Hi, next project is a processor-controlled knee joint for above-knee prostheses. It doesn't have to drive the leg. It has to resist bending by the right amount through each stride, on stairs and when sitting down, and swing freely in between. The customer is a chain of prosthetics clinics that lends the knees to its patients and pays for repairs, so worn items must come out with hand tools in a clinic workshop. Expect about 300 a year. It's a premium product: safety and service life come before price, but don't waste money.

Wearers weigh up to 100 kg, so design to ISO 10328 level P5: 2240 N static and 1280 N cyclic through the top connection. It must brake 90 N m on stairs and bend at least 110°. Keep it under 335 mm tall with its top connector, 85 mm wide and deep, and 1.8 kg. It clamps on a 30 mm tube below. Above, some clinics use sockets with a standard four-sided pyramid and others with the matching four-screw receiver, and we need to take both, with 6° of tilt for alignment. The wearer needs a hand switch for off, walk and locked. If power fails in mid-step, the knee must go to a supporting resistance by itself within 0.2 s. It shouldn't clack when the leg swings straight. One charge lasts 24 hours, from any 5 V USB-C charger. It lives at -10 to 50 °C, in rain and sweat but not swimming, and gets dropped from 1 m.

We have CNC mills and lathes, a grinder, sheet metal and 3D printing in house. Outside we can get castings, forgings, mouldings, springs, heat treatment, plating, anodising and assembled boards.

The designer's answer:

## What the knee has to withstand

The top connection takes 2240 N static and 1280 N cyclic. The knee must brake 90 N m anywhere in the 110° asked. I add two cases of my own: 40 N m each time the leg swings straight, and 250 N m when someone kneels back on a fully bent knee. Power can fail at any moment, so the unpowered state must be a supporting one.

## Where the resistance comes from

| Choice | Taken | Alternative, and why it loses |
|---|---|---|
| Resisting the bend | Hydraulic damper with a motor-set valve | Friction brake: at 30 mm radius it needs 90 / 0.03 = 3 kN of rim friction. Linings wear and their grip changes when wet |
| Damper position | Ahead of the axis, lengthening from 165 to 220 mm | Behind it, shortening: the same damper starts at 220 mm, so its upper pin stands 53 + 220 − 243.5 = 30 mm above the knee axis, among the pyramid's screws |
| Knee bearing | Flanged composite bushes, 28 × 32 × 8.5 | Ball bearings would have 2 mm of radial room between journal and head |
| Knee angle | Link and magnet read from the shin | Sensor in the head: its wires would flex at every step |
| Frame | One piece, milled from billet | Casting: tooling for 300 a year, and bore, cheeks and neck still need machining |

The lengthening damper has a price: oil works on the annulus, not the full bore. In return the bending load pulls the rod, so it can't buckle under it.

## Lever and pressure

The bore is 18 mm and the rod 8, so the annulus is π/4 × (18² − 8²) = 204 mm². A relief valve opens at 280 bar, which limits the rod's pull to 28 × 204 = 5.7 kN.

| Knee angle | Lever | Torque at relief |
|---|---|---|
| 0° | 20.7 mm | 118 N m |
| 45° | 32.0 mm | 183 N m |
| 110° | 16.5 mm | 94 N m |
| 123° | 10.8 mm | 62 N m |

The relieved bore, Ø18.6 in a Ø24 barrel, has a hoop stress of 28 × (12² + 9.3²) / (12² − 9.3²) = 112 N/mm² in its plain wall. It is higher where the gallery breaks in, so that corner needs pressure cycling.

A spring-loaded accumulator takes up the rod's volume: 55.4 × (8 / 17.5)² = 11.6 mm of its piston's travel. A coil spring round the rod helps the leg straight, with about 45 N straight and 105 N bent.

## A valve that fails toward support

A hollow rotor turns 118° in a lapped sleeve. Opposed ports cancel the oil's side load. A torsion spring holds the rotor at 0°, where bending is resisted and straightening is damped. At 28° bending is locked; at 118° both ways are free.

| Valve axis | Needed | Available |
|---|---|---|
| Torque | 0.032 N m at most, estimated | 0.04 rated, 0.1 peak |
| Full turn | well within a stride | 118 / 900 = 0.13 s |

The gear motor is a bought 12 mm unit, 3 V and 50:1, with an encoder. When it lets go, the spring should turn the rotor back to 0° in about 0.1 s.

## Carrying 8 kN in a narrow knee

The damper pulls the head down on its axis, so the bushes carry 2240 + 5720 = 7960 N. Shared evenly, that is 7960 / (2 × 28 × 8.5) = 17 N/mm². With side moment I estimate 33 on the worse bush.

Two stainless discs carry the bushes and clamp a fixed drum between them. An M6 bolt and two pull dowels fix each disc to its cheek.

The slot between the head's lobes is 22 mm wide, but their heels close to a 10.6 mm fork at the rod eye. With the 10 mm eye loading the Ø8 pin evenly, and the fork's faces taken as its supports, bending is 2860 × (5.3 − 2.5) / 50.3 = 159 N/mm². Across the full slot it would be 483.

## Quiet when straight, solid when bent

Polyurethane pads under the heels meet the frame first. They have 296 mm² at 25.3 mm from the axis, so 40 N m presses them with 5.3 N/mm². After 1.2° the heels land metal to metal.

At the bent end, a rubber ring on the piston touches about 4° early. At 123° the guards land flat on the cheeks: 90 / 0.022 = 4.1 kN on two lands of about 67 mm², or 31 N/mm². Kneeling back gives 85.

## Electronics in the shin

Cell and main board share a sealed housing inside the left cheek, and the switch, itself sealed, stands in a window of it. The USB-C inlet faces forward behind a silicone plug. Four strain gauges in the hollow neck, where the wall is 3.2 mm, read weight and heel or toe loading. The damper swings only −3.5 to +3.1°, so its motor leads need just a slack loop. The plugs of the leads that leave the housing are potted in soft polyurethane that peels off.

## Materials and processes at 300 a year

| Pieces | Material | Process and what it asks |
|---|---|---|
| Frame, head, guards, link, motor plate | Aluminium 7075-T6; guards 6061-T6 | Milled; the frame's deep pockets have corner radii from 5.1 mm |
| Damper body | 7075-T6 | Milled and reamed; straight drillings, closed by seven expander plugs |
| Drum; discs and adapter | 7075-T6; stainless 420 | Turned, then milled; discs also hardened and ground |
| Rod, rod eye | 42CrMo4 | Turned; rod ground and chromed, eye nickel-plated |
| Valve sleeve and rotor | Stainless 420 | Turned, hardened, ground, lapped as a pair |
| Trunnion pin, stub axles | Stainless 420 | Turned and ground |
| Cylinder nose, gland nut, valve coupling, small pins | Stainless 303 | Turned |
| Piston; accumulator piston and cap | Phosphor bronze; 6061-T6 | Turned |
| Springs | Spring steel | Coiled |
| Heel pads; piston ring | TPU; NBR | Milled from sheet; cut from tube |
| Cradle, lid, link guide, slider, caps | PA12 | Printed; no tooling |
| Calf cover | Polycarbonate | Moulded, 2 mm wall, 3° draft at the ears |
| Two circuit boards | FR4 | Bought assembled |

## Assembly and clinic repairs

The damper is filled under vacuum and tested first. Bushes, drum and discs go into the head, then the damper is pinned to it, and both enter the frame from the rear. Bolts, dowels and stub axles follow, then link guide, electronics, cover and guards.

Repairs run in reverse. The caps peel off, an M3 screw draws the dowels, and a punch drives out the trunnion pin once its circlip is off. A clinic exchanges the whole damper, because refilling needs vacuum equipment.

## Check against the brief

The model that follows still lacks the latch asked for below. No knee goes to a wearer before the latch is in and, with it fitted, the tests of strength, power loss and dowel seats are passed; the bush puller must pass its trial before the first bush change.

| Target | Verdict |
|---|---|
| 90 N m over 110° | Met on paper, by a thin margin: 94 N m at the worst angle, 110°. A relief valve that opens 5% early would miss it there, so its setting is to be tested. Past about 112° it falls below 90 |
| Bend 110° | Met: 123° |
| 335 tall, 85 wide and deep | Met: 303, 75 and about 72 mm |
| 1.8 kg | Estimated 1.7 without the latch, which leaves 0.1 for it; to be weighed with it |
| ISO 10328 P5, 1 m drop | To be tested |
| 30 mm tube, both socket types | Met: a double-ended pyramid sits in the head's receiver; without it, the head takes a pyramid directly |
| 6° tilt | Met: 7° |
| Support within 0.2 s of power loss | Estimated 0.1 s; to be tested |
| Off, walk, locked | Partly met: a three-step switch selects them, but locked is missed, for the lock needs power and creeps under load. A latch between head and frame, set by the same switch, must hold the straight knee without power; its load and room are to be worked out, and it adds weight |
| No clack when straight | Pads fitted; to be tested |
| Right resistance in each stride, free swing | Not shown: the open valve's drag, with cold oil too, is to be worked out, and the control tuned in walking trials |
| Service life | Open: wear of bushes, seals and valve is to be measured in an endurance run |
| 24 hours, USB-C | Estimated use 0.49 of 0.7 Ah; to be tested |
| −10 to 50 °C, rain | To be tested |
| Hand-tool repair | Partly met: electronics, damper and head come out as units with hand tools, but worn knee bushes would need a press. So each clinic gets a hand-screwed puller that draws old bushes out and new ones in; it isn't drawn yet, and is then to be tried on a worn head |
| Cost | Not costed; pieces and the cover's mould are to be priced before release |

Known weak spots: there is no mechanical lock, so the "locked" knee creeps an estimated 0.2° a second under 40 N m, and faster with warm oil. On long descents the oil heats up; the controller warns at 65 °C and from 75 °C allows only stance resistance. In 50 °C air the warning is only 15 °C away, so how long a descent the damper stands must be worked out before release; if that is too short, its body needs more cooling surface. Sleeve and rotor must be replaced together. In each disc one dowel takes most of the downward load, up to 400 N/mm² on its seat before the bolt's friction helps; this has to be tested, in the cheek's 7075 as well as in the disc. Stainless 303 yields at about 240, 160 short of that load, so the discs are of 420, hardened and ground, which costs more.

design.py (build123d, millimetres) builds the pieces and their assembly, and ends with product, the parts list, where each made piece names the folder of its shop programs. Its other words: bodies: what moves as one, the first standing still; joins: how the copies of a body hold; joints: a tree, each at 0 in the pose drawn; holds_by: the pair that keeps a setting, or hand, or load; flexible: thin and springy; stops: copies that meet at the end of a range; loops: pins that close a linkage; springs: their two ends; cables: drawn only; order: each copy with the way it comes from, and how far; show: about six seconds of the product at work; stands: false if it is held, hung or bolted down; mounted: what a wall, door or bench holds; along: threaded on before the wire is fixed; bends: pressed aside as the other moves; part_of: the larger machine; carries: the load of its use; yearly: how many are made in a year; spec: the ratings, loads, sizes and flows of such a product; turn: leaves its place by turning; drives: what moves each axis; tolerances: datums, sizes and fits that matter, by piece. Part 1 of 4:

FILE: design.py
"""Single-axis prosthetic knee with a processor-controlled hydraulic damper. x: knee axis, y: forward, z: up from the clamp's end."""

import math
from functools import cache

from build123d import *


# Axes, as (y, z)
KNEE_Y, KNEE_Z = 1, 243.5
PIVOT_Y, PIVOT_Z = 1.5, 53  # lower pivot of the damper
CRANK = (18, -26.5)  # upper trunnion, from the knee axis
LINK_EYE = (4.3, -26)  # the link's pin, from the knee axis
CAP_Y, CAP_Z = 9, 236
FLEXION, OVERRUN = 123, 1.2  # the knee's range, and how far past straight the heels land on the frame
DAMPER_RUN = (KNEE_Y + CRANK[0] - PIVOT_Y, KNEE_Z + CRANK[1] - PIVOT_Z)
DAMPER_L = math.hypot(*DAMPER_RUN)
DAMPER_TILT = math.degrees(math.atan2(*DAMPER_RUN))
LEAD_IN = 0.4  # chamfer of bores and shaft ends

# Shin frame. Rows: z, half width, rear y, front y, y of the widest line, fullness of the rear and of the front half
CALF = [(48, 27.8, -27.1, 28.9, 1, 2, 2), (56, 30.3, -29.2, 31.7, 1, 2, 2), (64, 32.5, -31, 34.2, 1.5, 2, 2), (73, 34.1, -32.5, 36, 1.5, 2, 2),
        (85, 34.8, -33.3, 36.8, 1.5, 2, 2), (100, 34.6, -33.3, 36.7, 1.5, 2, 2), (115, 34.3, -32.5, 36.5, 2, 2, 2)]
SHIN = [(19, 18.2, -18.2, 18.2, 0, 2, 2), (26, 18.6, -18.6, 18.6, 0, 2, 2), (32, 20.7, -20.5, 20.8, 0, 2, 2), (40, 24.6, -24.2, 25, 0.5, 2, 2), *CALF,
        (132, 34, -30.5, 36.4, 2, 2, 2.1), (152, 33.6, -28.5, 36.9, 2.5, 2, 2.2), (175, 33.7, -28, 38, 3, 2.1, 2.3), (198, 34.5, -28, 38.9, 4, 2.2, 2.4),
        (218, 35.3, -28, 39.2, 5, 2.3, 2.6), (234, 36, -27, 39.4, 6, 2.3, 2.8), (246, 35.9, -26, 39.6, 7, 2.3, 2.9), (257, 33.5, -22, 36.5, 8, 2.3, 2.8)]
RIM = [(-36, 53.5), (-30.3, 60.6), (-24.5, 68.6), (-15.4, 82.7), (-6.5, 102.5), (-2.8, 119), (-2.1, 135), (-3.1, 148), (-5, 157.5)]  # the cover's seat, as (y, z)
EAR_Y, COVER_TOP = RIM[-1][0], 165.5
# The cheek's rear edge below and above its land, as (y, z) on the inner face and beyond the skin
CHEEK_INNER = [(-7, COVER_TOP), (-10.5, 179), (-11.6, 191), (-8.2, 202)], [(-11.5, 236), (-7, 247), (3, 253), (16, 255.2), (42, 255.4)]
CHEEK_OUTER = [(-7, COVER_TOP), (-11, 179), (-11.9, 191), (-7.9, 202)], [(-8.9, 235.5), (-4.4, 245), (4.5, 251), (17, 254), (42, 254.6)]
CHEEK_STATIONS, CHEEK_WAYS = ([0, 14, 26.5, 37.5, 48.5], [0, 13, 25, 36, 50, 75]), [(-0.25, 0.97), (1, 0.05)]  # how far along the edges their points lie; their first and last direction
# At full flexion each guard's underside lies flat on a land between these heights: 30 N/mm2 at 90 N m, 85 when kneeling back with 250 N m
LAND_Z = (213, 223)
CHEEK_X, BAY_X, SKIN_X = 26, 27.5, 36.5  # inner face at the discs, inner face below them, beyond the skin
PAD_Z = (205, 215)  # the inner face steps from BAY_X to CHEEK_X
BAY_Z, BAY_Y, BAY_R = 65, 18, 19.5  # floor, front wall and corner of the bay
WALL_TOP = 206  # the front wall's top is the extension stop
# Steps in the front wall, as x from, x to, z from, z to, floor y, corner radius: two pockets with a rib between them
BAY_STEPS = [(-15.5, 25.3, 144, 184.5, 23.5, 7.5), (-15.5, 0, 189, 201, 23.5, 5.2),
             # room for the damper's swing, the rod eye and the link
             (-12.7, 12.7, 68, 115, 24, 7.5), (-12.7, 12.7, 95, 174, 32, 7.5), (-10.5, 10.5, 150, 203, 32, 5.2), (-7.5, 7.5, 166, 203, 34.6, 5.2), (-5.8, 5.8, 190, 222, 34.6, 5.2),
             *[(14.9, 25.3, z, 222, floor, 5.1) for z, floor in ((167, 25.6), (178, 27.3), (191, 28.9))]]
# A polyurethane pad in a pocket of each heel: 296 mm2 at 25 mm from the axis, 50 N m a degree together. A step of 40 N m presses them with 5.3 N/mm2.
# At 60 N m they are squeezed 11% and fill their pockets, and the heels' rims land flat and take the rest
BUMPER_X, BUMPER_Y, BUMPER_T, BUMPER_R, BUMPER_ROOM = {-1: (-17.9, -6.9), 1: (6.9, 14.7)}, (18.2, 34.4), 5, 2.2, 0.4
INLET_X, INLET_Z, INLET_D, INLET_Y = -15.8, 90.5, 14, 25  # takes the body of a USB-C plug, 12.35 x 6.5
COLLAR_D, COLLAR_EDGE = 36.6, 1.5
PYLON_D, PYLON_DEPTH, PYLON_LEAD_IN = 30, 30, 0.8  # 30 mm pylon tube, H8
# Over the pylon's shoulder the neck is hollowed to a cone with a wall of 3.2, the flexure that the gauges read; as (r, z)
FLEXURE, FLEXURE_TOP, THROAT_D = [(17.2, 32.5), (21.5, 40)], 42, 27
LUG = [(17, -6), (9.4, -28.2), (0, -29.6)]  # flank's root, corner, crown
LUG_Z, LUG_FILLET, LUG_UNDER, LUG_EDGE = (6.5, 19.5), 3, 2, 1.5  # its blends above and below, and its rounded top edge
SLIT_W, SLIT_TOP, SLIT_END_D = 1.6, 29.5, 2.5
CLAMP_Y, CLAMP_Z, CLAMP_SEAT_X, CLAMP_SEAT_D, CLAMP_HOLE_D, CLAMP_EXIT_D = -21, 13, 9.5, 11, 6.6, 8
EYE_SLOT_W, EYE_SLOT_Y, EYE_SLOT_R = 16, (-13, 14.8), 7.1
STUB_D, STUB_THREAD, STUB_SEAT_X, STUB_THREAD_X, STUB_END_X, STUB_MOUTH_D, STUB_MOUTH_X = 8, 10, 16, 17.5, 26.5, 11, 24.5  # thread M10 x 1
KEYHOLE_D, KEYHOLE_OFFSET = 3, 6.2
GRUB_X, GRUB_SLOPE, GRUB_MOUTH_D, GRUB_THREAD_END = 13, 7, 5.5, 14
CAP_D, CAP_FLOOR_X = 26.5, 30.5
BOLT, BOLT_HOLE_D = (2, -4.6), 6.4  # disc bolt, from the knee axis
DOWELS, DOWEL_D, DOWEL_L, DOWEL_THREAD = [(7.5, 1.2), (5, -13)], 5, 10, (3, 4)  # pull dowels: an M3 screw draws them
DOWEL_SEAT_D, DOWEL_SLIP_D = 4.99, 5.03  # in the cheek, and in the disc
# Vents: (y, z, width) at the top, middle and bottom
VENTS = [[(5.2, 196.5, 3), (8.2, 175, 3.6), (13.5, 151, 2.1)], [(13, 201.3, 2.6), (14.6, 187.5, 2.8), (18, 174, 2.1)], [(19.2, 203, 2.1), (19.8, 197, 2.1), (20.8, 191.3, 2.1)]]
VENT_FLOOR_X = BAY_X - 0.2
TICK = [(34.75, -4.2), (33.3, -9.2)]  # alignment tick on the cheek, as (x, y)
TICK_R, TICK_DEPTH = 0.75, 0.2
EAR_X, EAR_Z = 29.7, 161.5  # cover screws
SMALL_TAP = (7, 8.5)  # M2.5: depth of thread and of hole
PEG_X, PEG_Z, PEG_D, PEG_PLAY, PEG_END_Y, PEG_FLOOR_Y = 6, 62.8, 2.5, 0.2, -24, -23  # they locate the foot of the cover
GUIDE_SCREWS, CRADLE_SCREWS = [(17.2, 124.5), (17.2, 140)], [(-22, 81), (-22, 138)]  # through the front wall, as (x, z)
WALL_SCREW_D, WALL_SCREW_HEAD_D, WALL_SCREW_Y = 2.5, 5, 24

# Knee head, from the knee axis
HEAD_X, HEAD_TOP, HEAD_REAR, HEAD_FRONT = 19.5, 40, -24.6, 27.3
BEAD_D, BEAD_FOOT = 42.4, 38.7  # the raised rim round the receiver
HEAD_BACK = [(HEAD_REAR, 11), (-20.5, -10), (-12, -29.5)]
HEAD_TIP = [(-5.5, -34.6), (3, -36.2)]
HEEL_Y, HEEL_Z, HEEL_BLENDS = (16, 35.2), (-30, -20), (0.4, 4, 10.5)  # the sole's ends; where the heel's front turns back, and meets the lobe
DOME = [(20.5, 40.3), (32.3, 28.5), (40.3, 10)]  # (r, z) of the crown that head and guards share
BROW = [(-19.5, 34.2), (-9.4, 31.6), (-5.5, 33.5), (5, 33.5), (17.5, 35.8)]  # the head overhangs the guards above this line
BOSS, BOSS_H = [(-5, 25), (3, 25)], 3  # under each guard, round the side screw's thread
BOSS_POCKET, BOSS_POCKET_R = [(-18.5, 43), (-5.5, 24.3), (3.5, 24.3), (15.5, 43)], 3.2  # its room in the guard
SLOT_W, SLOT_ROOF = 22, 9.2
FORK_W, FORK_Y, FORK_TOP = 10.6, 11, -21  # under the drum's front the heels close in on the rod eye
# Flanged bushes carry the knee: 33 N/mm2 under the wearer
BEARING_BORE, BEARING_D, BEARING_W, BEARING_FLANGE_D, BEARING_FLANGE_T, BEARING_FACE = 28, 32, 8.5, 37, 2, 19.7
BEARING_RECESS_D, BEARING_RECESS_X = BEARING_FLANGE_D + 0.4, BEARING_FACE - BEARING_FLANGE_T
TRUNNION_D, TRUNNION_L, PUNCH_D, LINK_HOLE_D = 8, 34, 5, 7  # the trunnion pin lies between a step in the left lobe and a circlip in the right; a punch drives it out
CLIP_X, CLIP_GROOVE_D, CLIP_GROOVE_W = TRUNNION_L / 2 + 0.1, 8.4, 0.9  # groove for DIN 472 8 x 0.8
CLIP_T, CLIP_LUG, CLIP_B, CLIP_HOLE, CLIP_GAP = 0.8, 2.4, 1.1, 1, 2.4
RECEIVER_W, RECEIVER_R, RECEIVER_FLOOR, RIM_ROOM_D, RIM_ROOM = 24.4, 7.1, 22.5, 40.4, 2.7  # the adapter tilts 7 degrees each way
GUARD_SCREWS, GUARD_TAP = [(-11.7, 26.5), (14, 24)], (6, 7.5)  # M3: depth of thread and of hole
GUARD_UNDER = [(HEAD_REAR, 23.8), (-5.5, 18), (7, 19.7), (24.5, 12.7)]
GUARD_FACET = 20  # the slope of the facet at its rear tip
GUARD_FRONT, GUARD_SEAT, GUARD_HOLE_D, GUARD_BORE_D, GUARD_NOTCH_D, GUARD_GAP = 29.8, 3, 3.4, 5.8, 8.8, 0.05
GUARD_MOUTH_R, GUARD_MOUTH_DEPTH = 4, 2.4  # a round dish at each screw's hole

# Pyramid adapter, from its middle: the standard four-sided prosthetic pyramid on an R25 dome, at both ends
ADAPTER_Z, RIM_D, RIM_HALF, RIM_EDGE = 41.6, 41, 1.5, 0.9
SPHERE_R, SPHERE_FOOT, SPHERE_TOP = 25, (18.7, 2.1), 12.6
PYRAMID_TIP, PYRAMID_AF, PYRAMID_SLOPE, PYRAMID_D, PYRAMID_EDGE, PYRAMID_ROOT = 17.7, 16.4, 14, 20.6, 1.2, 3
SPHERE_CENTRE = SPHERE_FOOT[1] - math.sqrt(SPHERE_R**2 - SPHERE_FOOT[0]**2)
PYRAMID_FOOT = SPHERE_CENTRE + math.sqrt(SPHERE_R**2 - SPHERE_TOP**2)
SET_SCREW_D, SET_SCREW_L, SET_SCREW_RISE = 8, 22, 4.2  # the screw meets the flank so far from the tip

# Drum and discs, from the knee axis
DRUM_D, DRUM_X, REGISTER_D, REGISTER_X = 30, 10.8, 25, 9.2
DRUM_GROOVE_W, DRUM_GROOVE_Y, DRUM_GROOVE_LEAN = 10, 6.4, 3  # clears the piston rod in deep flexion, and its floor leans with the rod
DIMPLE_X, DIMPLE_D, DIMPLE_DEPTH = 6.5, 4, 2  # in the drum's underside
DOWEL_FLOOR_X, DOWEL_SLOT = 21, 0.6
DISC_D, DISC_EDGE, DISC_FLAT_Y = 36, 0.7, 13.2  # the flat clears the link
DISC_X = (BEARING_FACE + 0.1, CHEEK_X - 0.04)  # end play for the head; play between the cheeks, which the bolts draw shut
DISC_SCREWS = [(9.5 * math.cos(math.radians(a)), 9.5 * math.sin(math.radians(a))) for a in (67, 180)]
CAP_FACE, CAP_CURVE, CAP_STEP_D, CAP_STEP, CAP_WALL, CAP_RIB, CAP_PLAY = 5.8, 52, 21, 0.9, 1.4, 1, 0.2

# Damper, along its axis from the lower pivot
BORE_D, ROD_D, BODY_R = 18, 8, 12
BODY_BOTTOM, BLOCK_BOTTOM, DECK, BODY_TOP = 15, 22.5, 57, 102
BLOCK_LEFT, BLOCK_REAR = -14.8, -30.5
BORE_FLOOR, BORE_TOP, RELIEVED_D = 17.5, 85, 18.6  # over the stroke the bore is wider, so the piston's seal passes the undercut untouched
EYE_R, EYE_W, EYE_CORNER, BUSH_D, PIVOT_BUSH_L = 7.5, 15.5, 2.5, 10, 12
FINE, NOSE_THREAD, NOSE_THREAD_FOOT = 0.75, 20, 94.2  # the damper's threads have a pitch of 0.75
GALLERY, GALLERY_D, GALLERY_LOW_D, GALLERY_STEP, GALLERY_R = (-7.8, -12.2), 3.3, 5, 68, 4.7
FILL_SEAT, FILL_TAP, FILL_BALL_D, FILL_SCREW_L = 92, 8.5, 4, 6  # the M5 fill screw presses a ball on the gallery's mouth
UNDERCUT_D, UNDERCUT_OFF, UNDERCUT_Z = 13, 7, (86, 88.5)  # joins the gallery to the room over the piston
VALVE_AT, VALVE_LANDS, SUMP_D, SUMP_FLOOR = (1.5, -21.5), [(11, 22), (11.5, 25.6), (12, 33.2)], 6, 18.5  # the valve's stepped bore, as (d, z from)
RETURN_Z, EXTENSION_Z, FLEXION_Z, RELIEF_Z = 19.5, 28, 35.5, 43.5  # levels of the drillings
CHANNEL_D, FLEXION_X, TEE, TEE_SLOPE, TEE_END_X = 3.3, -5, (-9.5, -24.3), 10, 13.5
# Expander plugs stand on the step of a reamed seat: diameter, length, depth of the seat
CHANNEL_PLUG, SIDE_PLUG, SEAT_PLUG, GALLERY_PLUG = (4, 4, 4.2), (4, 3, 3.7), (5, 3, 3.1), (6, 6, 6.2)
PROBE, PROBE_D, PROBE_L, PROBE_HOLE = (-11.5, -18.2), 2.4, 7, (2.5, 8)  # the oil's thermistor, in the deck over the relief valve; its hole's diameter and depth
INSERT_D, INSERT_Y, INSERT_PASSAGE_D, INSERT_WAY_D = 4, (-22.3, -15.3), 3, 4.2  # seats of the check valve and the relief valve
BEVEL, BEVEL_ANGLE = 2, 30  # the lower edge under the accumulator clears the bay's corner
ACCUMULATOR, ACCUMULATOR_D, ACCUMULATOR_R, ACCUMULATOR_FLOOR, ACCUMULATOR_THREAD, ACCUMULATOR_THREAD_FOOT = (16.1, -14.4), 17.5, 10.4, 24.5, 19, 53.6
SEAL_SLOPE, SEAL_CURVE_R = 30, 6  # they lead the seals into cylinder and accumulator
PISTON_Z, PISTON_D, PISTON_FOOT, PISTON_SEAL, PISTON_GUIDE, PISTON_POCKET = (19.5, 30), 17.8, (15, 1.8), 23.9, 27.7, 26
ROD_THREAD, ROD_RELIEF, SPANNER_D, SPANNER_X, SPANNER_DEPTH = 7, (1.3, 0.5), 2, 5.4, 2  # the relief's width and radius
NOSE_FOOT, NOSE_SEAL, FLANGE_D, FLANGE_AF, FLANGE_H = 88.5, 90.7, 23, 21, 3
TUBE_D, TUBE_BORE, RING_D, RING_Z, RING_GROOVE, CONE_D, CONE_CURVE, NOSE_TOP = 17, 13, 18.6, (126.6, 128), (16.2, 0.6), (17.8, 14.4), 95, 146
SPRING_SEAT, ROD_BUSH_L, ROD_SEAL_D, ROD_SEAL_H, GLAND_THREAD, GLAND_THREAD_FOOT = 130.5, 6, 11, 2.4, 12, 141.4
GLAND_D, GLAND_AF, GLAND_BORE, GLAND_TOP = 16, 14, 8.1, 149.6
WIPER_D, WIPER_Z, WIPER_NECK_D, WIPER_TOP = 11, (147, 149), 9.6, 150.8
ROD_EYE_FOOT, ROD_EYE_NECK_D, ROD_EYE_HEAD, ROD_EYE_D, ROD_EYE_W, ROD_EYE_TOP, ROD_END_L = 151.8, 10, 158, 16, 10, 172.5, 7
BUFFER = (13.5, 17.5, 4)  # bore, outside and height of the ring on the piston: it meets the nose 4 degrees before the guards land, and is squeezed 22%
BLEED_W, BLEED_DEPTH = 1.5, 0.7  # a slot across the nose's foot lets the oil past the buffer
ROD_SLEEVE = (7.88, 9.2, 46)  # bore, outside and length: shrunk on the bare rod, it guides the extension spring and keeps it off the rod; it stays short of the rod's bush
# The accumulator's piston goes down 11.6 for the rod and 2.8 more for cold or lost oil, and up 5.3 for oil at 115 C. The controller warns at 65 C, and from 75 C allows stance resistance only
FLOAT_Z, FLOAT_FOOT, FLOAT_SEAL, FLOAT_POCKET_D, FLOAT_SPRING = (41.4, 47.9), (15.5, 2.5), 45.6, 13.5, (39.9, 62.8)
FLOAT_STEM_D, FLOAT_TAP, DRAW_HOLE_D = 6, (5, 6.5), 3.4  # while the damper is filled, an M3 screw through the cap holds the piston at its height
ACCUMULATOR_STOP, HAT_D, HAT_TOP, VENT_X = 53.2, 15.4, 64, 3.6
MEMBRANE_D, MEMBRANE_T = 12.7, 0.3  # lets air through, and no water
TAP_ROOM, REAMER_ROOM = 1.2, 0.5  # drilled beyond a fine thread, and beyond a reamed bore
RUN = 0.05  # play of running fits, on the diameter
PRESS = 0.03  # interference of the ground trunnion pin
BOND = 0.03  # play of seats that take retaining compound
SWELL = 0.02  # plugs, check valve and relief valve are expanded into their seats
# O-rings: bore, cord; and their grooves: root diameter, width
PISTON_RING, NOSE_RING, FLOAT_RING, STEM_RING = (12.5, 1.8), (16, 1.5), (14.5, 1.5), (3, 1)
PISTON_GROOVE, NOSE_GROOVE, FLOAT_GROOVE, GUIDE_GROOVE = (13.1, 2.2), (16.2, 2), (15, 2), (15, 2.65)
GLIDE_RING = (16.1, 2)  # bore and width of the hard ring that lies on the piston's O-ring
# Springs: wire, outside diameter, active coils, free length
EXTENSION_SPRING = (1.4, 12.5, 26.5, 146)  # 45 N straight and 105 N bent, against 20 N of seal drag and 10 N of oil pressure on the rod
# It is of valve-spring wire, shot-peened and preset: a stride swings it 215 N/mm2 about 760, where it bears 290 without end
ACCUMULATOR_SPRING = (1.3, 12.9, 8.5, 46)  # 51 N straight and 25 N bent: 2 to 1 bar

# Rotary valve, about its own axis, at the damper's heights
# Each port has a twin on the far side, so the oil puts no side load on the rotor. Turned from the stop that its spring holds it on:
#     0 degrees, without power: flexion yields 40 degrees a second under 40 N m, and extension is damped
#     0 to 15: extension opens while flexion shuts;  28: flexion is locked, and creeps 0.2 degree a second under 40 N m
#     40 to 90: flexion opens along its tapered groove, with extension free;  118: both are free
VALVE_TURN, VALVE_LOCK, VALVE_STANCE, VALVE_BORE, VALVE_PLAY, SLEEVE_PLAY = 118, 28, 56, 7, 0.007, 0.04  # each rotor is lapped to its own sleeve, to 0.006 to 0.008 of play, and stays free when the oil squeezes the sleeve
# Level, port's diameter, root of its ring channel, turn at which it is widest open, depth and half span of the rotor's groove
FLEXION_PORT, EXTENSION_PORT = (FLEXION_Z, 1.8, 10.4, VALVE_TURN, 0.5, 63.5), (EXTENSION_Z, 2.5, 9.2, 86, 1.2, 72)
RING_CHANNEL_W = (3.15, 2)  # for extension and for flexion
SLEEVE_SEALS, SLEEVE_CORD, SLEEVE_GROOVE = (23.65, 31.25, 38.65), 1, (0.8, 1.3)  # the seal grooves' depth and width
SLEEVE_FOOT, SLEEVE_GROUND, SLEEVE_ROOF, STEM_SEAT, CUP_D, CUP_FLOOR, CUP_SLOT_W = VALVE_LANDS[0][1], 39.3, 40.5, (4.65, 1.3), 10.4, 42.7, 2.05
ROTOR_Z, ROTOR_NECK_D, ROTOR_BORES, ROTOR_VENT = (22.2, 38.5), 6, [(3.3, 37), (2, 39.3)], (1, 39.1)  # hollow and vented: only the stem takes thrust
STEM_D, STEM_FLAT_Z, STEM_TOP, THRUST_WASHER = 2.98, 43.4, 48.5, (3.2, 6, 0.5)
COUPLING_Z, COUPLING_BORE, HUB_D, STOP_DISC_D, STOP_DISC_Z, HUB_SCREW_Z, HUB_SCREW = (42.9, 56.3), 3.02, 7, 10, 54.9, (44.9, 53.5), (2, 2.5)
STOP_R, STOP_D, STOP_L = 4.9, 2, 5  # the pin that ends the turn both ways, and clocks the sleeve
# Return spring, of EN 10270-1 DH wire, 18 to 27 N mm: against 8 N mm of seal and idle gear motor it shuts the valve in about 0.1 s. It is wound up by its preload when fitted, and opening the valve winds it further
RETURN_WIRE, RETURN_R, RETURN_COILS, RETURN_PITCH, RETURN_PRELOAD, RETURN_BEND = 0.6, 4.1, 11, 0.62, 225, 1.2
RETURN_FOOT, RETURN_TIPS, LEG_HOLE_D = 45.8, (41.2, 56.1), 0.7
PLATE_T, PLATE_PILOT, PLATE_SCREWS, MOTOR_SCREW_X = 2.6, 0.5, [(-9, 1.5), (8.5, -4)], 4.5
MOTOR_SHAFT_D, MOTOR_SHAFT_L, MOTOR_FLAT, MOTOR_L = 3, 10, 1, 29

# Curved link, from its upper pin, as (y, z)
LINK_X, LINK_T, LINK_BOSS_R, LINK_END_R, LINK_EDGE = 20.1, 4, 7, 4, 0.6
LINK_END = (-5.3, -94.5)
LINK_REAR = [(-5.6, -4.2), (-2, -14), (1.2, -27), (3.4, -43), (4.4, -57), (0.4, -75), (-8.8, -92.5)]
LINK_FRONT = [(7, 0), (6.3, -14), (7.9, -27), (9.8, -43), (10.5, -57), (6.5, -77), (-1.8, -96.4)]
LINK_PIN_D, LINK_PIN_HEAD_D, LINK_BUSH_L, LINK_BUSH_X = 8, 11, 5, HEAD_X + 0.1
GUIDE_PIN_D, GUIDE_PIN_SHANK_D, GUIDE_PIN_X, MAGNET_D, MAGNET_H = 6, 4, 17, 4, 2
GUIDE_PIN_TIP = BAY_X - 0.3  # the cheek stops its float while the link is still 0.9 from the side of its pocket
GUIDE_Y = KNEE_Y + LINK_EYE[0] + LINK_END[0]
GUIDE_X, GUIDE_Z, GUIDE_WEB_TOP, GUIDE_RAIL, GUIDE_PLAY = (15.9, 19.4), (120.5, 169.5), 155, 2.5, 0.4

# Electronics
ANGLE_BOARD_X, ANGLE_BOARD_T = 13.4, 1
ANGLE_BOARD = [(-12, GUIDE_Z[0]), (7, GUIDE_Z[0]), (7, 165.5), (-5, 165.5), (-12, 153)]  # (y, z)
ANGLE_BOARD_HOLES, ANGLE_BOARD_SOCKET = [(-8.3, 123.8), (-8.3, 136)], (-12, 146.5)
HALL_Z = [KNEE_Z + LINK_EYE[1] + LINK_END[1] + 13 * k for k in range(4)]  # with the knee straight, the magnet is right over the first
MAIN_BOARD_X, MAIN_BOARD_T, MAIN_BOARD_FRONT, TONGUE_Z = -19.2, 1, 16.7, (INLET_Z - 5.5, INLET_Z + 5.5)
MAIN_BOARD = [(MAIN_BOARD_FRONT, 77.5), (MAIN_BOARD_FRONT, TONGUE_Z[0]), (INLET_Y, TONGUE_Z[0]), (INLET_Y, TONGUE_Z[1]), (MAIN_BOARD_FRONT, TONGUE_Z[1]), (MAIN_BOARD_FRONT, 157), (-5, 157), (-5, 148), (-12, 148),
              (-12, 118), (-16, 118), (-19, 113), (-19, 84), (-14, 77.5)]  # (y, z)
MAIN_BOARD_HOLES = [(-7, 81.6), (-11.3, 114), (13, 144)]
CELL_SOCKET, ANGLE_SOCKET, MOTOR_SOCKET, GAUGE_SOCKET = (-5, 152.5), (-12, 143.5), (-12, 133.8), (-12, 123.2)  # (y, z); all open to the rear
BOARD_HOLE_D, POST_D, PILOT_D = 2.4, 5, 1.7
CELL, CELL_Y, CELL_Z = (6, 25, 47), 4, 109  # 602545
# Cradle and lid are a closed housing for cell and main board. Its outline at their seam, and that of the cell's well, as (y, z)
HOUSING_TOP, HOUSING_REAR, HOUSING_BACK = 158.3, -13.3, -20.3
HOUSING = [(BAY_Y, 76.2), (BAY_Y, HOUSING_TOP), (-10.5, HOUSING_TOP), (HOUSING_REAR, 149), (HOUSING_REAR, 119.3), (-16.7, 119.3), (HOUSING_BACK, 113.4), (HOUSING_BACK, 83.6), (-14.6, 76.2)]
WELL = [(BAY_Y, 83.8), (BAY_Y, HOUSING_TOP), (-4, HOUSING_TOP), (-4, 148), (-12.5, 128), (-12.5, 83.8)]
CRADLE_X, CRADLE_T, HOUSING_WALL, BOARD_ROOM = 0.1 - BAY_X, 1.2, 1, 0.3
PIN_ROOM = 0.5  # under the board's tongue, where the inlet socket's pins lie in the sealant
CHUTE_X, CHUTE_Y, CHUTE_Z = -23.4, -10.5, (149, 156)  # takes the cell's leads round the board's edge
LID_X, LID_STEP_Z, LID_T, LID_SEAT_D = (-15.6, -13.1), 116, 0.8, 4.6  # the lid is low beside the valve block and high over the sockets
SOUND_HOLE, SOUND_HOLE_D = (9.5, 134), 3  # over the buzzer, behind a membrane that also vents the housing
POTTING_Y, POTTING_H, LEAD_D, LEAD_PITCH = (-14.3, -12.1), 3.4, 0.8, 1  # potting fills the windows round the plugs
MAIN_WINDOW_Z, ANGLE_WINDOW_Z = (120.3, 146.8), (143, 150)
SHROUD_X, SHROUD_T = (12.8, 18.6), 0.8  # the guide closes round the angle board, and is open only below
SWITCH, SWITCH_Y, SWITCH_LEVER, SWITCH_STEP = (5.4, 5.6, 22), -16, 2, 4
# Four half bridges on the flexure, joined to a front and a rear bridge. Their sum reads weight, 55 to 110 microstrain each for 1000 N, and their difference heel and toe.
# They lie where 1000 N of the damper's pull gives only 3
GAUGE, GAUGE_Z, GAUGE_TURNS = (5, 0.2, 4), 35.3, (-125, -55, 55, 125)

# Cover and slider
COVER = [*CALF, (129, 34, -30, 2, 2, 2), (142, 33.7, -24.3, 2.5, 2.15, 2), (154, 33.6, -18.3, 2.5, 2.5, 2), (168, 33.6, -12.8, 2.5, 3, 2)]
COVER_WALL, COVER_DRAFT, EAR_W, EAR_T, EAR_CORNER = 2, 3, 7.4, 2, 3.6
SLIDER_X, SLIDER_Z, SLIDER, SLIDER_TIP_Y = -21.4, 96, (4.4, 9, 6.4), -29.5
SLIDER_SLOT_W, SLIDER_SLOT_Z, SLIDER_PLAY = 5.2, (88, 111.4), 0.2


def side_plane(x):
    """Sketch plane across the knee axis: its x is the product's y, its y the product's z."""
    return Plane.YZ.offset(x)


def front_plane(y):
    """Sketch plane that looks to the rear: its x is the product's x, its y the product's z."""
    return Plane.XZ.offset(-y)


def rod_along(start, end, d):
    """A cylinder from one point to another."""
    run = Vector(end) - Vector(start)
    return Solid.make_cylinder(d / 2, run.length, Plane(start, z_dir=run))


def bore(start, end, d):
    """Cuts a round hole in the piece being built."""
    add(rod_along(start, end, d), mode=Mode.SUBTRACT)


def lead_in(mouth, inward, d, size=LEAD_IN):
    """A 45 degree chamfer at the mouth of a bore."""
    add(Solid.make_cone(d / 2 + size, d / 2 - size, 2 * size, Plane(mouth, z_dir=inward)), mode=Mode.SUBTRACT)


def turned(profile, axis=Axis.Z):
    """A solid of revolution from (radius, place along the axis) corners; a third number is the radius of the arc that ends there."""
    plane = Plane.XZ if axis == Axis.Z else Plane((0, 0, 0), x_dir=(0, 1, 0), z_dir=(0, 0, -1))
    with BuildPart() as solid:
        with BuildSketch(plane):
            with BuildLine():
                for a, b in zip(profile, [*profile[1:], profile[0]]):
                    RadiusArc(a[:2], b[:2], b[2]) if len(b) > 2 else Line(a[:2], b[:2])
            make_face()
        revolve(axis=axis)
    return solid.part


def sleeve(inner, outer, length, low=0):
    return turned([(inner / 2, low), (outer / 2, low), (outer / 2, low + length), (inner / 2, low + length)])


def grooved(d, at, groove):
    """The corners of a seal groove in a diameter, in rising order."""
    root, w = groove
    return [(d / 2, at - w / 2), (root / 2, at - w / 2), (root / 2, at + w / 2), (d / 2, at + w / 2)]


def sculpted(rows, wall=0):
    """A smooth solid along z through rounded sections; with a wall, the room inside it."""
    sections = []
    for k, (z, half, rear, *rest) in enumerate(rows):
        front, mid, *fullness = rest if len(rest) == 4 else (rows[0][3], *rest)
        below, above = rows[max(k - 1, 0)], rows[min(k + 1, len(rows) - 1)]
        thick = [wall * math.hypot(1, (above[i] - below[i]) / (above[0] - below[0])) for i in (1, 2)]
        points = []
        for step in range(32):
            c, s = math.sin(step * math.pi / 16), math.cos(step * math.pi / 16)
            n, deep = (fullness[1], front - mid - wall) if s > 0 else (fullness[0], mid - rear - thick[1])
            swell = (abs(c) ** n + abs(s) ** n) ** (-1 / n)
            points.append(Vector((half - thick[0]) * c * swell, mid + deep * s * swell, z))
        sections.append(Wire(Edge.make_spline(points, periodic=True, parameters=list(range(33)))))
    return Solid.make_loft(sections)


def hull(circles):
    """The face that a band drawn round circles (x, y, r) encloses; they are listed anticlockwise."""
    ends = []
    for (x0, y0, r0), (x1, y1, r1) in zip(circles, [*circles[1:], circles[0]]):
        way = math.atan2(y1 - y0, x1 - x0) - math.acos((r0 - r1) / math.hypot(x1 - x0, y1 - y0))
        out = Vector(math.cos(way), math.sin(way))
        ends.append((Vector(x0, y0) + out * r0, Vector(x1, y1) + out * r1))
    edges = [Edge.make_line(a, b) for a, b in ends]
    edges += [Edge.make_tangent_arc(b, b - a, c) for (a, b), (c, _) in zip(ends, [*ends[1:], ends[0]])]
    return Face(Wire(edges))


def hexagon_socket(af, top, depth, pilot_depth):
    """A broached socket on its drilled pilot, open upward."""
    with BuildPart() as socket:
        with BuildSketch(Plane.XY.offset(top)):
            RegularPolygon(af / 2, 6, major_radius=False)
        extrude(amount=-depth)
        add(rod_along((0, 0, top), (0, 0, top - pilot_depth), af + 0.1))
    return socket.part


@cache
def behind_rim(top):
    """All that lies on the cover's side of its seat."""
    with BuildPart() as room:
        with BuildSketch(Plane.YZ):
            with BuildLine():
                Spline(*RIM)
                Polyline(RIM[-1], (EAR_Y, top), (-70, top), (-70, RIM[0][1]), RIM[0])
            make_face()
        extrude(amount=70, both=True)
    return room.part


def bent(point, angle):
    """A (y, z) point of the head at a knee angle."""
    c, s = math.cos(math.radians(angle)), math.sin(math.radians(angle))
    return KNEE_Y + point[0] * c - point[1] * s, KNEE_Z + point[0] * s + point[1] * c


def cheek_relief():
    """What is cut from the rear and top of the right cheek: its edge is flat where the guard lands, and leans outward round the cap."""
    rear, tip = (Vector(bent(point, FLEXION)) for point in GUARD_UNDER[:2])
    way = (tip - rear).normalized()
    land = [rear + way * ((z - rear.Y) / way.Y) for z in LAND_Z]
    with BuildPart() as relief:
        for x, (below, above) in ((CHEEK_X - 0.5, CHEEK_INNER), (SKIN_X, CHEEK_OUTER)):
            with BuildSketch(side_plane(x)):
                with BuildLine():
                    add(Edge.make_spline([*map(Vector, below), land[0]], [Vector(CHEEK_WAYS[0]), way], parameters=CHEEK_STATIONS[0], scale=False))
                    Line(*land)
                    add(Edge.make_spline([land[1], *map(Vector, above)], [way, Vector(CHEEK_WAYS[1])], parameters=CHEEK_STATIONS[1], scale=False))
                    Polyline(above[-1], (above[-1][0], 270), (-45, 270), (-45, COVER_TOP), below[0])
                make_face()
        loft(ruled=True)
    return relief.part


def bay_outline():
    """The bay between the cheeks, as (x, z)."""
    half = [(BAY_X, BAY_Z), (BAY_X, PAD_Z[0]), (CHEEK_X, PAD_Z[1]), (CHEEK_X, 275)]
    with BuildSketch() as outline:
        Polygon(*half, *[(-x, z) for x, z in half[::-1]], align=None)
        fillet(vertices().group_by(Axis.Y)[0], BAY_R)
    return outline.sketch


def step_outline(left, right, low, high, r):
    with BuildSketch() as outline:
        with Locations(((left + right) / 2, (low + high) / 2)):
            RectangleRounded(right - left, high - low, r)
    return outline.sketch


def eye_slot_outline():
    with BuildSketch() as outline:
        with Locations((0, sum(EYE_SLOT_Y) / 2)):
            RectangleRounded(EYE_SLOT_W, EYE_SLOT_Y[1] - EYE_SLOT_Y[0], EYE_SLOT_R)
    return outline.sketch


def front_opening():
    """The opening over the front wall, as (x, z)."""
    with BuildSketch() as outline:
        add(bay_outline())
        Rectangle(80, 2 * WALL_TOP, mode=Mode.SUBTRACT)
        fillet(vertices().group_by(Axis.Y)[0], 3.2)
    return outline.sketch


def vent_outline(vent):
    """A curved, tapering slot through three (y, z, width) places."""
    spine = Edge.make_three_point_arc(*[Vector(y, z) for y, z, _ in vent])
    along = [spine.tangent_at(spine.param_at_point(Vector(y, z))) for y, z, _ in vent]
    sides = [[Vector(y, z) + Vector(-t.Y, t.X) * (s * w / 2) for (y, z, w), t in zip(vent, along)] for s in (1, -1)]
    tips = [Vector(vent[k][:2]) + along[k] * (s * vent[k][2] / 2) for k, s in ((0, -1), (2, 1))]
    arcs = [sides[0], sides[1], (sides[0][0], tips[0], sides[1][0]), (sides[0][2], tips[1], sides[1][2])]
    return Face(Wire([Edge.make_three_point_arc(*arc) for arc in arcs]))


def grub_point(x, r):
    """A point on a stub axle's grub screw, r from the pivot."""
    return x, PIVOT_Y - r * math.cos(math.radians(GRUB_SLOPE)), PIVOT_Z + r * math.sin(math.radians(GRUB_SLOPE))


def tick_ends(side):
    """The line of the cutter's centre that engraves the alignment tick."""
    (x0, y0), (x1, y1) = TICK
    out = Vector(y0 - y1, x1 - x0).normalized() * (TICK_R - TICK_DEPTH)
    run = Vector(x1 - x0, y1 - y0) * 0.25
    return [(side * p.X, p.Y, CAP_Z) for p in (Vector(x0, y0) + out - run, Vector(x1, y1) + out + run)]


def collar():
    """The pylon clamp: a ring and its lug, which blends into it above and below."""
    r, foot, neck, reach = COLLAR_D / 2, LUG_Z[0] - LUG_UNDER, LUG_Z[1] + LUG_FILLET, 0.2 - LUG[2][1]
    with BuildPart() as clamp:
        with BuildSketch(Plane.XY.offset(foot)):
            with BuildLine():
                root, corner, crown = LUG
                ThreePointArc(corner, crown, (-corner[0], corner[1]))
                Polyline((-corner[0], corner[1]), (-root[0], root[1]), root, corner)
            make_face()
            fillet(vertices().group_by(Axis.Y)[0], 2)
        extrude(amount=neck - foot)
        add(turned([(0, foot), (r, foot), (r + LUG_UNDER, LUG_Z[0], LUG_UNDER), (reach, LUG_Z[0]), (reach, LUG_Z[1] - LUG_EDGE), (reach - LUG_EDGE, LUG_Z[1], -LUG_EDGE),
                    (r + LUG_FILLET, LUG_Z[1]), (r, neck, LUG_FILLET), (0, neck)]), mode=Mode.INTERSECT)
        add(turned([(0, 0), (r - COLLAR_EDGE, 0), (r, COLLAR_EDGE, -COLLAR_EDGE), (r, neck + 5), (0, neck + 5)]))
    return clamp.part


@cache
def shin_skin():
    """The frame's outside with its bay, before holes, vents and slit."""
    with BuildPart() as skin:
        add(sculpted(SHIN))
        add(collar())
        add(behind_rim(COVER_TOP), mode=Mode.SUBTRACT)
        with BuildSketch(front_plane(BAY_Y)):
            add(bay_outline())
        extrude(amount=70, mode=Mode.SUBTRACT)
        relief = cheek_relief()
        add([relief, relief.mirror(Plane.YZ)], mode=Mode.SUBTRACT)
        for *sides, floor, r in BAY_STEPS:
            with BuildSketch(front_plane(floor)):
                add(step_outline(*sides, r))
            extrude(amount=floor - BAY_Y + 1, mode=Mode.SUBTRACT)
        with BuildSketch(front_plane(BAY_Y - 1)):
            add(front_opening())
        extrude(amount=-30, mode=Mode.SUBTRACT)
    return skin.part


def flexure_room(inner_d=0):
    """The hollow of the neck."""
    (_, low), (r, _) = FLEXURE
    return turned([(inner_d / 2, low), *FLEXURE, (r, FLEXURE_TOP), (inner_d / 2, FLEXURE_TOP)])


def make_shin_frame():
    with BuildPart() as frame:
        add(shin_skin())
        for side in (1, -1):
            bore(*tick_ends(side), 2 * TICK_R)
        # pylon clamp
        bore((0, 0, 0), (0, 0, PYLON_DEPTH), PYLON_D)
        lead_in((0, 0, 0), (0, 0, 1), PYLON_D, PYLON_LEAD_IN)
        bore((0, 0, PYLON_DEPTH), (0, 0, FLEXURE_TOP), THROAT_D)
        add(flexure_room(), mode=Mode.SUBTRACT)
        with BuildSketch(Plane.XY.offset(PYLON_DEPTH)):
            add(eye_slot_outline())
        extrude(amount=BAY_Z + 1 - PYLON_DEPTH, mode=Mode.SUBTRACT)
        with BuildSketch(front_plane(-PYLON_D / 2 + 1)):
            with Locations((0, (SLIT_TOP - SLIT_END_D) / 2)):
                Rectangle(SLIT_W, SLIT_TOP)
            with Locations((0, SLIT_TOP - SLIT_END_D / 2)):
                Circle(SLIT_END_D / 2)
        extrude(amount=20, mode=Mode.SUBTRACT)
        for start, end, d in ((0, 20, CLAMP_HOLE_D), (CLAMP_SEAT_X, 20, CLAMP_SEAT_D), (0, -20, 6), (-CLAMP_SEAT_X, -20, CLAMP_EXIT_D)):
            bore((start, CLAMP_Y, CLAMP_Z), (end, CLAMP_Y, CLAMP_Z), d)
        for side in (1, -1):
            # stub axle and its grub screw
            for x, d in ((0, STUB_D), (STUB_SEAT_X, STUB_THREAD - 1), (STUB_THREAD_X, STUB_THREAD), (STUB_MOUTH_X, STUB_MOUTH_D)):
                bore((side * x, PIVOT_Y, PIVOT_Z), (side * SKIN_X, PIVOT_Y, PIVOT_Z), d)
            bore((side * STUB_MOUTH_X, PIVOT_Y - KEYHOLE_OFFSET, PIVOT_Z), (side * SKIN_X, PIVOT_Y - KEYHOLE_OFFSET, PIVOT_Z), KEYHOLE_D)
            bore(grub_point(side * GRUB_X, 0), grub_point(side * GRUB_X, GRUB_THREAD_END), 5)
            bore(grub_point(side * GRUB_X, GRUB_THREAD_END), grub_point(side * GRUB_X, 40), GRUB_MOUTH_D)
            # cap recess, with the disc's bolt and dowels
            bore((side * CAP_FLOOR_X, CAP_Y, CAP_Z), (side * 40, CAP_Y, CAP_Z), CAP_D)
            for (y, z), d in ((BOLT, BOLT_HOLE_D), *[(at, DOWEL_SEAT_D) for at in DOWELS]):
                bore((0, KNEE_Y + y, KNEE_Z + z), (side * SKIN_X, KNEE_Y + y, KNEE_Z + z), d)
            with BuildSketch(side_plane(side * VENT_FLOOR_X)):
                add([vent_outline(vent) for vent in VENTS])
            extrude(amount=10, dir=(side, 0, 0), mode=Mode.SUBTRACT)
            # cover fixings
            bore((side * EAR_X, EAR_Y, EAR_Z), (side * EAR_X, EAR_Y + SMALL_TAP[0], EAR_Z), 2.5)
            bore((side * EAR_X, EAR_Y, EAR_Z), (side * EAR_X, EAR_Y + SMALL_TAP[1], EAR_Z), 2.05)
            bore((side * PEG_X, -35, PEG_Z), (side * PEG_X, PEG_FLOOR_Y, PEG_Z), PEG_D)
        for x, z in GUIDE_SCREWS + CRADLE_SCREWS:
            bore((x, WALL_SCREW_Y, z), (x, 40, z), WALL_SCREW_HEAD_D)
            bore((x, BAY_Y, z), (x, WALL_SCREW_Y, z), WALL_SCREW_D)
        bore((INLET_X, BAY_Y, INLET_Z), (INLET_X, 40, INLET_Z), INLET_D)
    return frame.part


def bumper_outline(side, room=0):
    """A bumper from below, in the head; with room, its pocket."""
    (left, right), (rear, front) = BUMPER_X[side], BUMPER_Y
    with BuildSketch() as outline:
        with Locations(((left + right) / 2, (rear + front) / 2 - KNEE_Y)):
            RectangleRounded(right - left + 2 * room, front - rear + 2 * room, BUMPER_R + room)
    return outline.sketch


def make_bumper(side):
    with BuildPart() as pad:
        extrude(bumper_outline(side), BUMPER_T)
    return pad.part


def make_right_bumper():
    return make_bumper(1)


def make_left_bumper():
    return make_bumper(-1)


def crown():
    """The dome that head and guards are cut from."""
    with BuildPart() as dome:
        with BuildSketch(Plane.XZ):
            with BuildLine():
                ThreePointArc(*DOME)
                Polyline(DOME[2], (DOME[2][0], -40), (0, -40), (0, DOME[0][1]), DOME[0])
            make_face()
        revolve(axis=Axis.Z)
    return dome.part


def sole(y):
    """A point of the heel's underside, which lies flat on the front wall at the overrun."""
    turn = math.radians(OVERRUN)
    return y, (WALL_TOP - KNEE_Z + y * math.sin(turn)) / math.cos(turn)


def head_outline():
    """The head seen from the side, as (y, z)."""
    heel = [sole(HEEL_Y[1]), (HEEL_Y[1], HEEL_Z[0]), (HEAD_FRONT, HEEL_Z[1])]
    with BuildSketch() as outline:
        with BuildLine():
            ThreePointArc(*HEAD_BACK)
            Spline(HEAD_BACK[2], *HEAD_TIP, sole(HEEL_Y[0]), tangents=[(0.55, -0.83), (1, math.tan(math.radians(OVERRUN)))])
            Polyline(sole(HEEL_Y[0]), *heel, (HEAD_FRONT, HEAD_TOP), (HEAD_REAR, HEAD_TOP), HEAD_BACK[0])
        make_face()
        for corner, r in zip(heel, HEEL_BLENDS):
            fillet(vertices().sort_by_distance((*corner, 0))[0], r)
    return outline.sketch

def under_brow(gap=0, boss=False):
    """The side of the head below its overhang, as (y, z)."""
    root = tuple(Vector(BROW[3]) * 0.75 + Vector(BROW[4]) * 0.25)[:2]
    line = [(y, z - gap) for y, z in ([*BROW[:2], *BOSS, root, BROW[4]] if boss else BROW)]
    with BuildSketch() as outline:
        Polygon((-45, -50), (45, -50), (45, line[-1][1]), *line[::-1], (-45, line[0][1]), align=None)
        fillet([v for v in vertices() if any(math.dist((v.X, v.Y), p) < 0.01 for p in line)], 4)
    return outline.sketch


def slot_outline(foot=-60):
    """The slot between the lobes, down to a height, as (x, z)."""
    top = SLOT_ROOF + SLOT_W / 2
    with BuildSketch() as outline:
        with Locations((0, (top + foot) / 2)):
            SlotOverall(top - foot, SLOT_W, rotation=90)
    return outline.sketch


def receiver_outline():
    with BuildSketch() as outline:
        with Locations((0, -KNEE_Y)):
            RectangleRounded(RECEIVER_W, RECEIVER_W, RECEIVER_R)
    return outline.sketch


def set_screw_place(turn):
    """In the head: where an alignment screw's tip bears on the pyramid; z points outward along the screw."""
    r = PYRAMID_AF / 2 - SET_SCREW_RISE * math.tan(math.radians(PYRAMID_SLOPE))
    return Pos(0, -KNEE_Y, ADAPTER_Z - PYRAMID_TIP + SET_SCREW_RISE) * Rot(0, 0, turn) * Pos(r, 0, 0) * Rot(0, 90 - PYRAMID_SLOPE, 0)


@cache
def head_skin():
    """The head's outside and the seat of the adapter, before its bores."""
    with BuildPart() as head:
        with BuildSketch(Plane.YZ):
            add(head_outline())
        extrude(amount=35, both=True)
        for side in (1, -1):
            for x, boss in ((HEAD_X + BOSS_H, False), (HEAD_X, True)):
                with BuildSketch(side_plane(side * x)):
                    add(under_brow(boss=boss))
                extrude(amount=20, dir=(side, 0, 0), mode=Mode.SUBTRACT)
        add(crown(), mode=Mode.INTERSECT)
        for y, outline in ((FORK_Y, slot_outline()), (HEEL_Y[1], slot_outline(FORK_TOP))):
            with BuildSketch(front_plane(y)):
                add(outline)
            extrude(amount=y - HEAD_REAR + 1, mode=Mode.SUBTRACT)
        block((-FORK_W / 2, FORK_W / 2), (FORK_Y, HEEL_Y[1]), (WALL_TOP - KNEE_Z, FORK_TOP + 2), Mode.SUBTRACT)
        with Locations((0, -KNEE_Y, ADAPTER_Z - SPHERE_CENTRE)):
            Sphere(SPHERE_R, mode=Mode.SUBTRACT)
        with BuildSketch(Plane.XY.offset(RECEIVER_FLOOR)):
            add(receiver_outline())
        extrude(amount=HEAD_TOP - RECEIVER_FLOOR, mode=Mode.SUBTRACT)
        bore((0, -KNEE_Y, HEAD_TOP - RIM_ROOM), (0, -KNEE_Y, HEAD_TOP), RIM_ROOM_D)
        add(Pos(0, -KNEE_Y) * sleeve(BEAD_D, 2 * BEAD_D, 2, BEAD_FOOT), mode=Mode.SUBTRACT)
    return head.part


def make_knee_head():
    with BuildPart() as head:
        add(head_skin())
        for turn in (0, 90, 180, 270):
            place = set_screw_place(turn)
            bore(place.position, (place * Pos(0, 0, 30)).position, SET_SCREW_D)
        bore((-HEAD_X, 0, 0), (HEAD_X, 0, 0), BEARING_D)
        for side in (1, -1):
            face, inward = side * HEAD_X, (-side, 0, 0)
            bore((side * BEARING_RECESS_X, 0, 0), (face, 0, 0), BEARING_RECESS_D)
            lead_in((side * BEARING_RECESS_X, 0, 0), inward, BEARING_D)
            for at in GUARD_SCREWS:
                bore((face, *at), (side * (HEAD_X - GUARD_TAP[0]), *at), 3)
                bore((face, *at), (side * (HEAD_X - GUARD_TAP[1]), *at), 2.5)
            with BuildSketch(Plane.XY.offset(WALL_TOP - KNEE_Z)):
                add(bumper_outline(side, BUMPER_ROOM))
            extrude(amount=BUMPER_T, mode=Mode.SUBTRACT)
        stop = -TRUNNION_L / 2
        for at, d, end in ((CRANK, TRUNNION_D, stop + REAMER_ROOM), (LINK_EYE, LINK_HOLE_D, -HEAD_X)):
            bore((end, *at), (HEAD_X, *at), d)
            lead_in((HEAD_X, *at), (-1, 0, 0), d)
        bore((stop, *CRANK), (0, *CRANK), TRUNNION_D - 0.2)
        bore((-HEAD_X, *CRANK), (0, *CRANK), PUNCH_D)
        bore((CLIP_X, *CRANK), (CLIP_X + CLIP_GROOVE_W, *CRANK), CLIP_GROOVE_D)
    return head.part


def pyramid_flank(width):
    """A flank from the tip down, and the radius that blends it into the dome's flat top, as (r, z)."""
    slope = math.radians(PYRAMID_SLOPE)
    z = PYRAMID_FOOT + PYRAMID_ROOT * (1 + math.sin(slope))
    r = width / 2 - (PYRAMID_TIP - z) * math.tan(slope)
    return [(width / 2, PYRAMID_TIP), (r, z), (r + PYRAMID_ROOT * math.cos(slope), PYRAMID_FOOT, -PYRAMID_ROOT)]


def beside_flank():
    """What is milled from one side of the pyramid."""
    tip, blend, foot = pyramid_flank(PYRAMID_AF)
    with BuildSketch() as section:
        with BuildLine():
            RadiusArc(blend, foot[:2], foot[2])
            Polyline(foot[:2], (RIM_D, PYRAMID_FOOT), (RIM_D, PYRAMID_TIP), tip, blend)
        make_face()
    return section.sketch


def adapter_end():
    """One end as turned, from the tip to the rim."""
    (r, z), *root = pyramid_flank(PYRAMID_D)
    slope = math.radians(PYRAMID_SLOPE)
    back = PYRAMID_EDGE * math.tan(math.pi / 4 + slope / 2)
    return [(0, z), (r - back, z), (r - back * math.sin(slope), z - back * math.cos(slope), PYRAMID_EDGE), *root, (SPHERE_TOP, PYRAMID_FOOT), (*SPHERE_FOOT, SPHERE_R),
            (SPHERE_FOOT[0], RIM_HALF), (RIM_D / 2 - RIM_EDGE, RIM_HALF), (RIM_D / 2, RIM_HALF - RIM_EDGE, RIM_EDGE)]


def make_pyramid_adapter():
    with BuildPart() as adapter:
        add(turned([*adapter_end(), (RIM_D / 2, 0), (0, 0)]))
        for turn in (0, 90, 180, 270):
            with BuildSketch(Plane.XZ.rotated((0, 0, turn))):
                add(beside_flank())
            extrude(amount=RIM_D, both=True, mode=Mode.SUBTRACT)
        mirror(about=Plane.XY)
    return adapter.part


def guard_outline():
    """A guard seen from the side, as (y, z)."""
    with BuildSketch() as outline:
        with BuildLine():
            rear, tip, top, end = GUARD_UNDER
            ThreePointArc(tip, top, end)
            Polyline(end, (GUARD_FRONT, end[1]), (GUARD_FRONT, 45), (rear[0], 45), rear, tip)
        make_face()
        add(under_brow(GUARD_GAP), mode=Mode.INTERSECT)
    return outline.sketch


def boss_pocket():
    with BuildSketch() as outline:
        Polygon(*BOSS_POCKET, align=None)
        fillet(vertices(), BOSS_POCKET_R)
    return outline.sketch


def guard_skin(foot):
    """The right guard before its holes, from x = foot outward."""
    with BuildPart() as skin:
        with BuildSketch(side_plane(foot)):
            add(guard_outline())
        extrude(amount=25)
        add(crown(), mode=Mode.INTERSECT)
        with Locations(Pos(HEAD_X, HEAD_REAR) * Rot(0, 0, GUARD_FACET)):
            Box(25, 10, HEAD_TOP, align=(Align.MIN, Align.MAX, Align.MIN), mode=Mode.SUBTRACT)
    return skin.part


def guard_mouth(at):
    """The centre of the dish at one of the right guard's screws."""
    point, normal = max(crown().find_intersection_points(Axis((0, *at), (1, 0, 0))), key=lambda found: found[0].X)
    return point + normal * (GUARD_MOUTH_R - GUARD_MOUTH_DEPTH)


def make_guard(side):
    """The blue arch on one side of the head. Its flat underside is the flexion stop, and the head's brow backs it."""
    with BuildPart() as guard:
        add(guard_skin(HEAD_X))
        with BuildSketch(side_plane(HEAD_X)):
            add(boss_pocket())
        extrude(amount=BOSS_H + 0.2, mode=Mode.SUBTRACT)
        place = set_screw_place(0)
        bore(place.position, (place * Pos(0, 0, 30)).position, GUARD_NOTCH_D)
        for at in GUARD_SCREWS:
            bore((0, *at), (45, *at), GUARD_HOLE_D)
            bore((HEAD_X + GUARD_SEAT, *at), (45, *at), GUARD_BORE_D)
            r = GUARD_MOUTH_R
            add(Pos(guard_mouth(at)) * turned([(0, -r), (r, 0, -r), (r, 15), (0, 15)], Axis.X), mode=Mode.SUBTRACT)
        if side < 0:
            mirror(about=Plane.YZ, mode=Mode.REPLACE)
    return guard.part


def make_right_guard():
    return make_guard(1)


def make_left_guard():
    return make_guard(-1)


DRUM_END = [(0, REGISTER_X - 0.2), (REGISTER_D / 2, REGISTER_X - 0.2), (REGISTER_D / 2, DRUM_X - 0.3), (REGISTER_D / 2 + 0.3, DRUM_X), (DRUM_D / 2 - LEAD_IN, DRUM_X), (DRUM_D / 2, DRUM_X - LEAD_IN)]


def make_drum():
    with BuildPart() as drum:
        add(turned([*DRUM_END, *[(r, -x) for r, x in DRUM_END[::-1]]], Axis.X))
        with Locations(Rot(-DRUM_GROOVE_LEAN, 0, 0) * Pos(0, DRUM_GROOVE_Y)):
            Box(DRUM_GROOVE_W, DRUM_D, DRUM_D, align=(Align.CENTER, Align.MIN, Align.CENTER), mode=Mode.SUBTRACT)
        for at, d in ((BOLT, 6), *[(at, 3) for at in DISC_SCREWS]):
            bore((-HEAD_X, *at), (HEAD_X, *at), d)
        for x in (DIMPLE_X, -DIMPLE_X):
            bore((x, 0, -DRUM_D / 2), (x, 0, DIMPLE_DEPTH - DRUM_D / 2), DIMPLE_D)
    return drum.part


SPIGOT_R, JOURNAL_R = (REGISTER_D - 0.03) / 2, (BEARING_BORE - 0.04) / 2
DISC_PROFILE = [(0, REGISTER_X), (SPIGOT_R - 0.3, REGISTER_X), (SPIGOT_R, REGISTER_X + 0.3), (SPIGOT_R, DRUM_X), (JOURNAL_R - 0.3, DRUM_X), (JOURNAL_R, DRUM_X + 0.6), (JOURNAL_R, DISC_X[0]),
                (DISC_D / 2 - LEAD_IN, DISC_X[0]), (DISC_D / 2, DISC_X[0] + LEAD_IN), (DISC_D / 2, DISC_X[1] - DISC_EDGE), (DISC_D / 2 - DISC_EDGE, DISC_X[1]), (0, DISC_X[1])]
COUNTERSINK_D = 6.9


def dowel_slot():
    """The second dowel's seat is a slot that points at the first, as (y, z)."""
    (y0, z0), (y1, z1) = DOWELS
    with BuildSketch() as outline:
        with Locations((y1, z1)):
            SlotCenterToCenter(DOWEL_SLOT, DOWEL_SLIP_D, rotation=math.degrees(math.atan2(z1 - z0, y1 - y0)))
    return outline.sketch


def make_disc(side):
    with BuildPart() as disc:
        add(turned(DISC_PROFILE, Axis.X))
        with Locations((DISC_X[0], DISC_FLAT_Y, 0)):
            Box(DISC_D, DISC_D, DISC_D, align=(Align.MIN, Align.MIN, Align.CENTER), mode=Mode.SUBTRACT)
        bore((0, *BOLT), (CHEEK_X, *BOLT), BOLT_HOLE_D)
        for at in DOWELS:
            bore((DOWEL_FLOOR_X, *at), (CHEEK_X, *at), DOWEL_SLIP_D)
            lead_in((DISC_X[1], *at), (-1, 0, 0), DOWEL_D, 0.3)
        with BuildSketch(side_plane(DOWEL_FLOOR_X)):
            add(dowel_slot())
        extrude(amount=CHEEK_X - DOWEL_FLOOR_X, mode=Mode.SUBTRACT)
        for at in DISC_SCREWS:
            bore((0, *at), (CHEEK_X, *at), 3.4)
            add(Solid.make_cone(COUNTERSINK_D / 2, 1, COUNTERSINK_D / 2 - 1, Plane((DISC_X[1], *at), z_dir=(-1, 0, 0))), mode=Mode.SUBTRACT)
        if side < 0:
            mirror(about=Plane.YZ, mode=Mode.REPLACE)
    return disc.part


def make_right_disc():
    return make_disc(1)


def make_left_disc():
    return make_disc(-1)


def make_axis_cap():
    """Stands on the floor of its recess, axis along x; the face is curved like the cheek."""
    with BuildPart() as cap:
        for d, height in ((CAP_D - CAP_PLAY, CAP_FACE), (CAP_STEP_D, CAP_FACE + CAP_STEP)):
            add(cap_dome(d, height))
        add(cap_rib())
        add(cap_dome(CAP_D - 2 * CAP_WALL, CAP_FACE - CAP_WALL), mode=Mode.SUBTRACT)
        chamfer(cap.faces().sort_by(Axis.X)[0].outer_wire().edges(), 0.3)
    return cap.part


def cap_dome(d, height):
    with BuildPart() as dome:
        add(rod_along((0, 0, 0), (10, 0, 0), d))
        with Locations((height - CAP_CURVE, -1, 0)):
            Cylinder(CAP_CURVE, 2 * CAP_D, mode=Mode.INTERSECT)
    return dome.part


def cap_rib():
    """The pointer that lines up with the tick on the cheek."""
    with BuildPart() as rib:
        add(cap_dome(CAP_D - 0.6, CAP_FACE + CAP_STEP / 2))
        Box(20, CAP_D, CAP_RIB, align=(Align.CENTER, Align.MAX, Align.CENTER), mode=Mode.INTERSECT)
    return rib.part


def body_outlines():
    """The damper body's three storeys, seen along its axis: foot, valve block, barrel."""
    cylinder = (0, 0, BODY_R)
    foot = hull([cylinder, (*GALLERY, GALLERY_R + 1), (*VALVE_AT, VALVE_AT[1] - BLOCK_REAR - 0.2)])
    valve_block = hull([cylinder, (BLOCK_LEFT + 5, -10, 5), (BLOCK_LEFT + 2.5, BLOCK_REAR + 2.5, 2.5), (9.5, BLOCK_REAR + 5, 5), (*ACCUMULATOR, ACCUMULATOR_R)])
    return foot, valve_block, hull([cylinder, (*GALLERY, GALLERY_R)])


def eye_outline():
    """The damper's lower eye, as (y, z)."""
    with BuildSketch() as outline:
        Circle(EYE_R)
        Rectangle(2 * EYE_R, BODY_BOTTOM, align=(Align.CENTER, Align.MIN))
    return outline.sketch
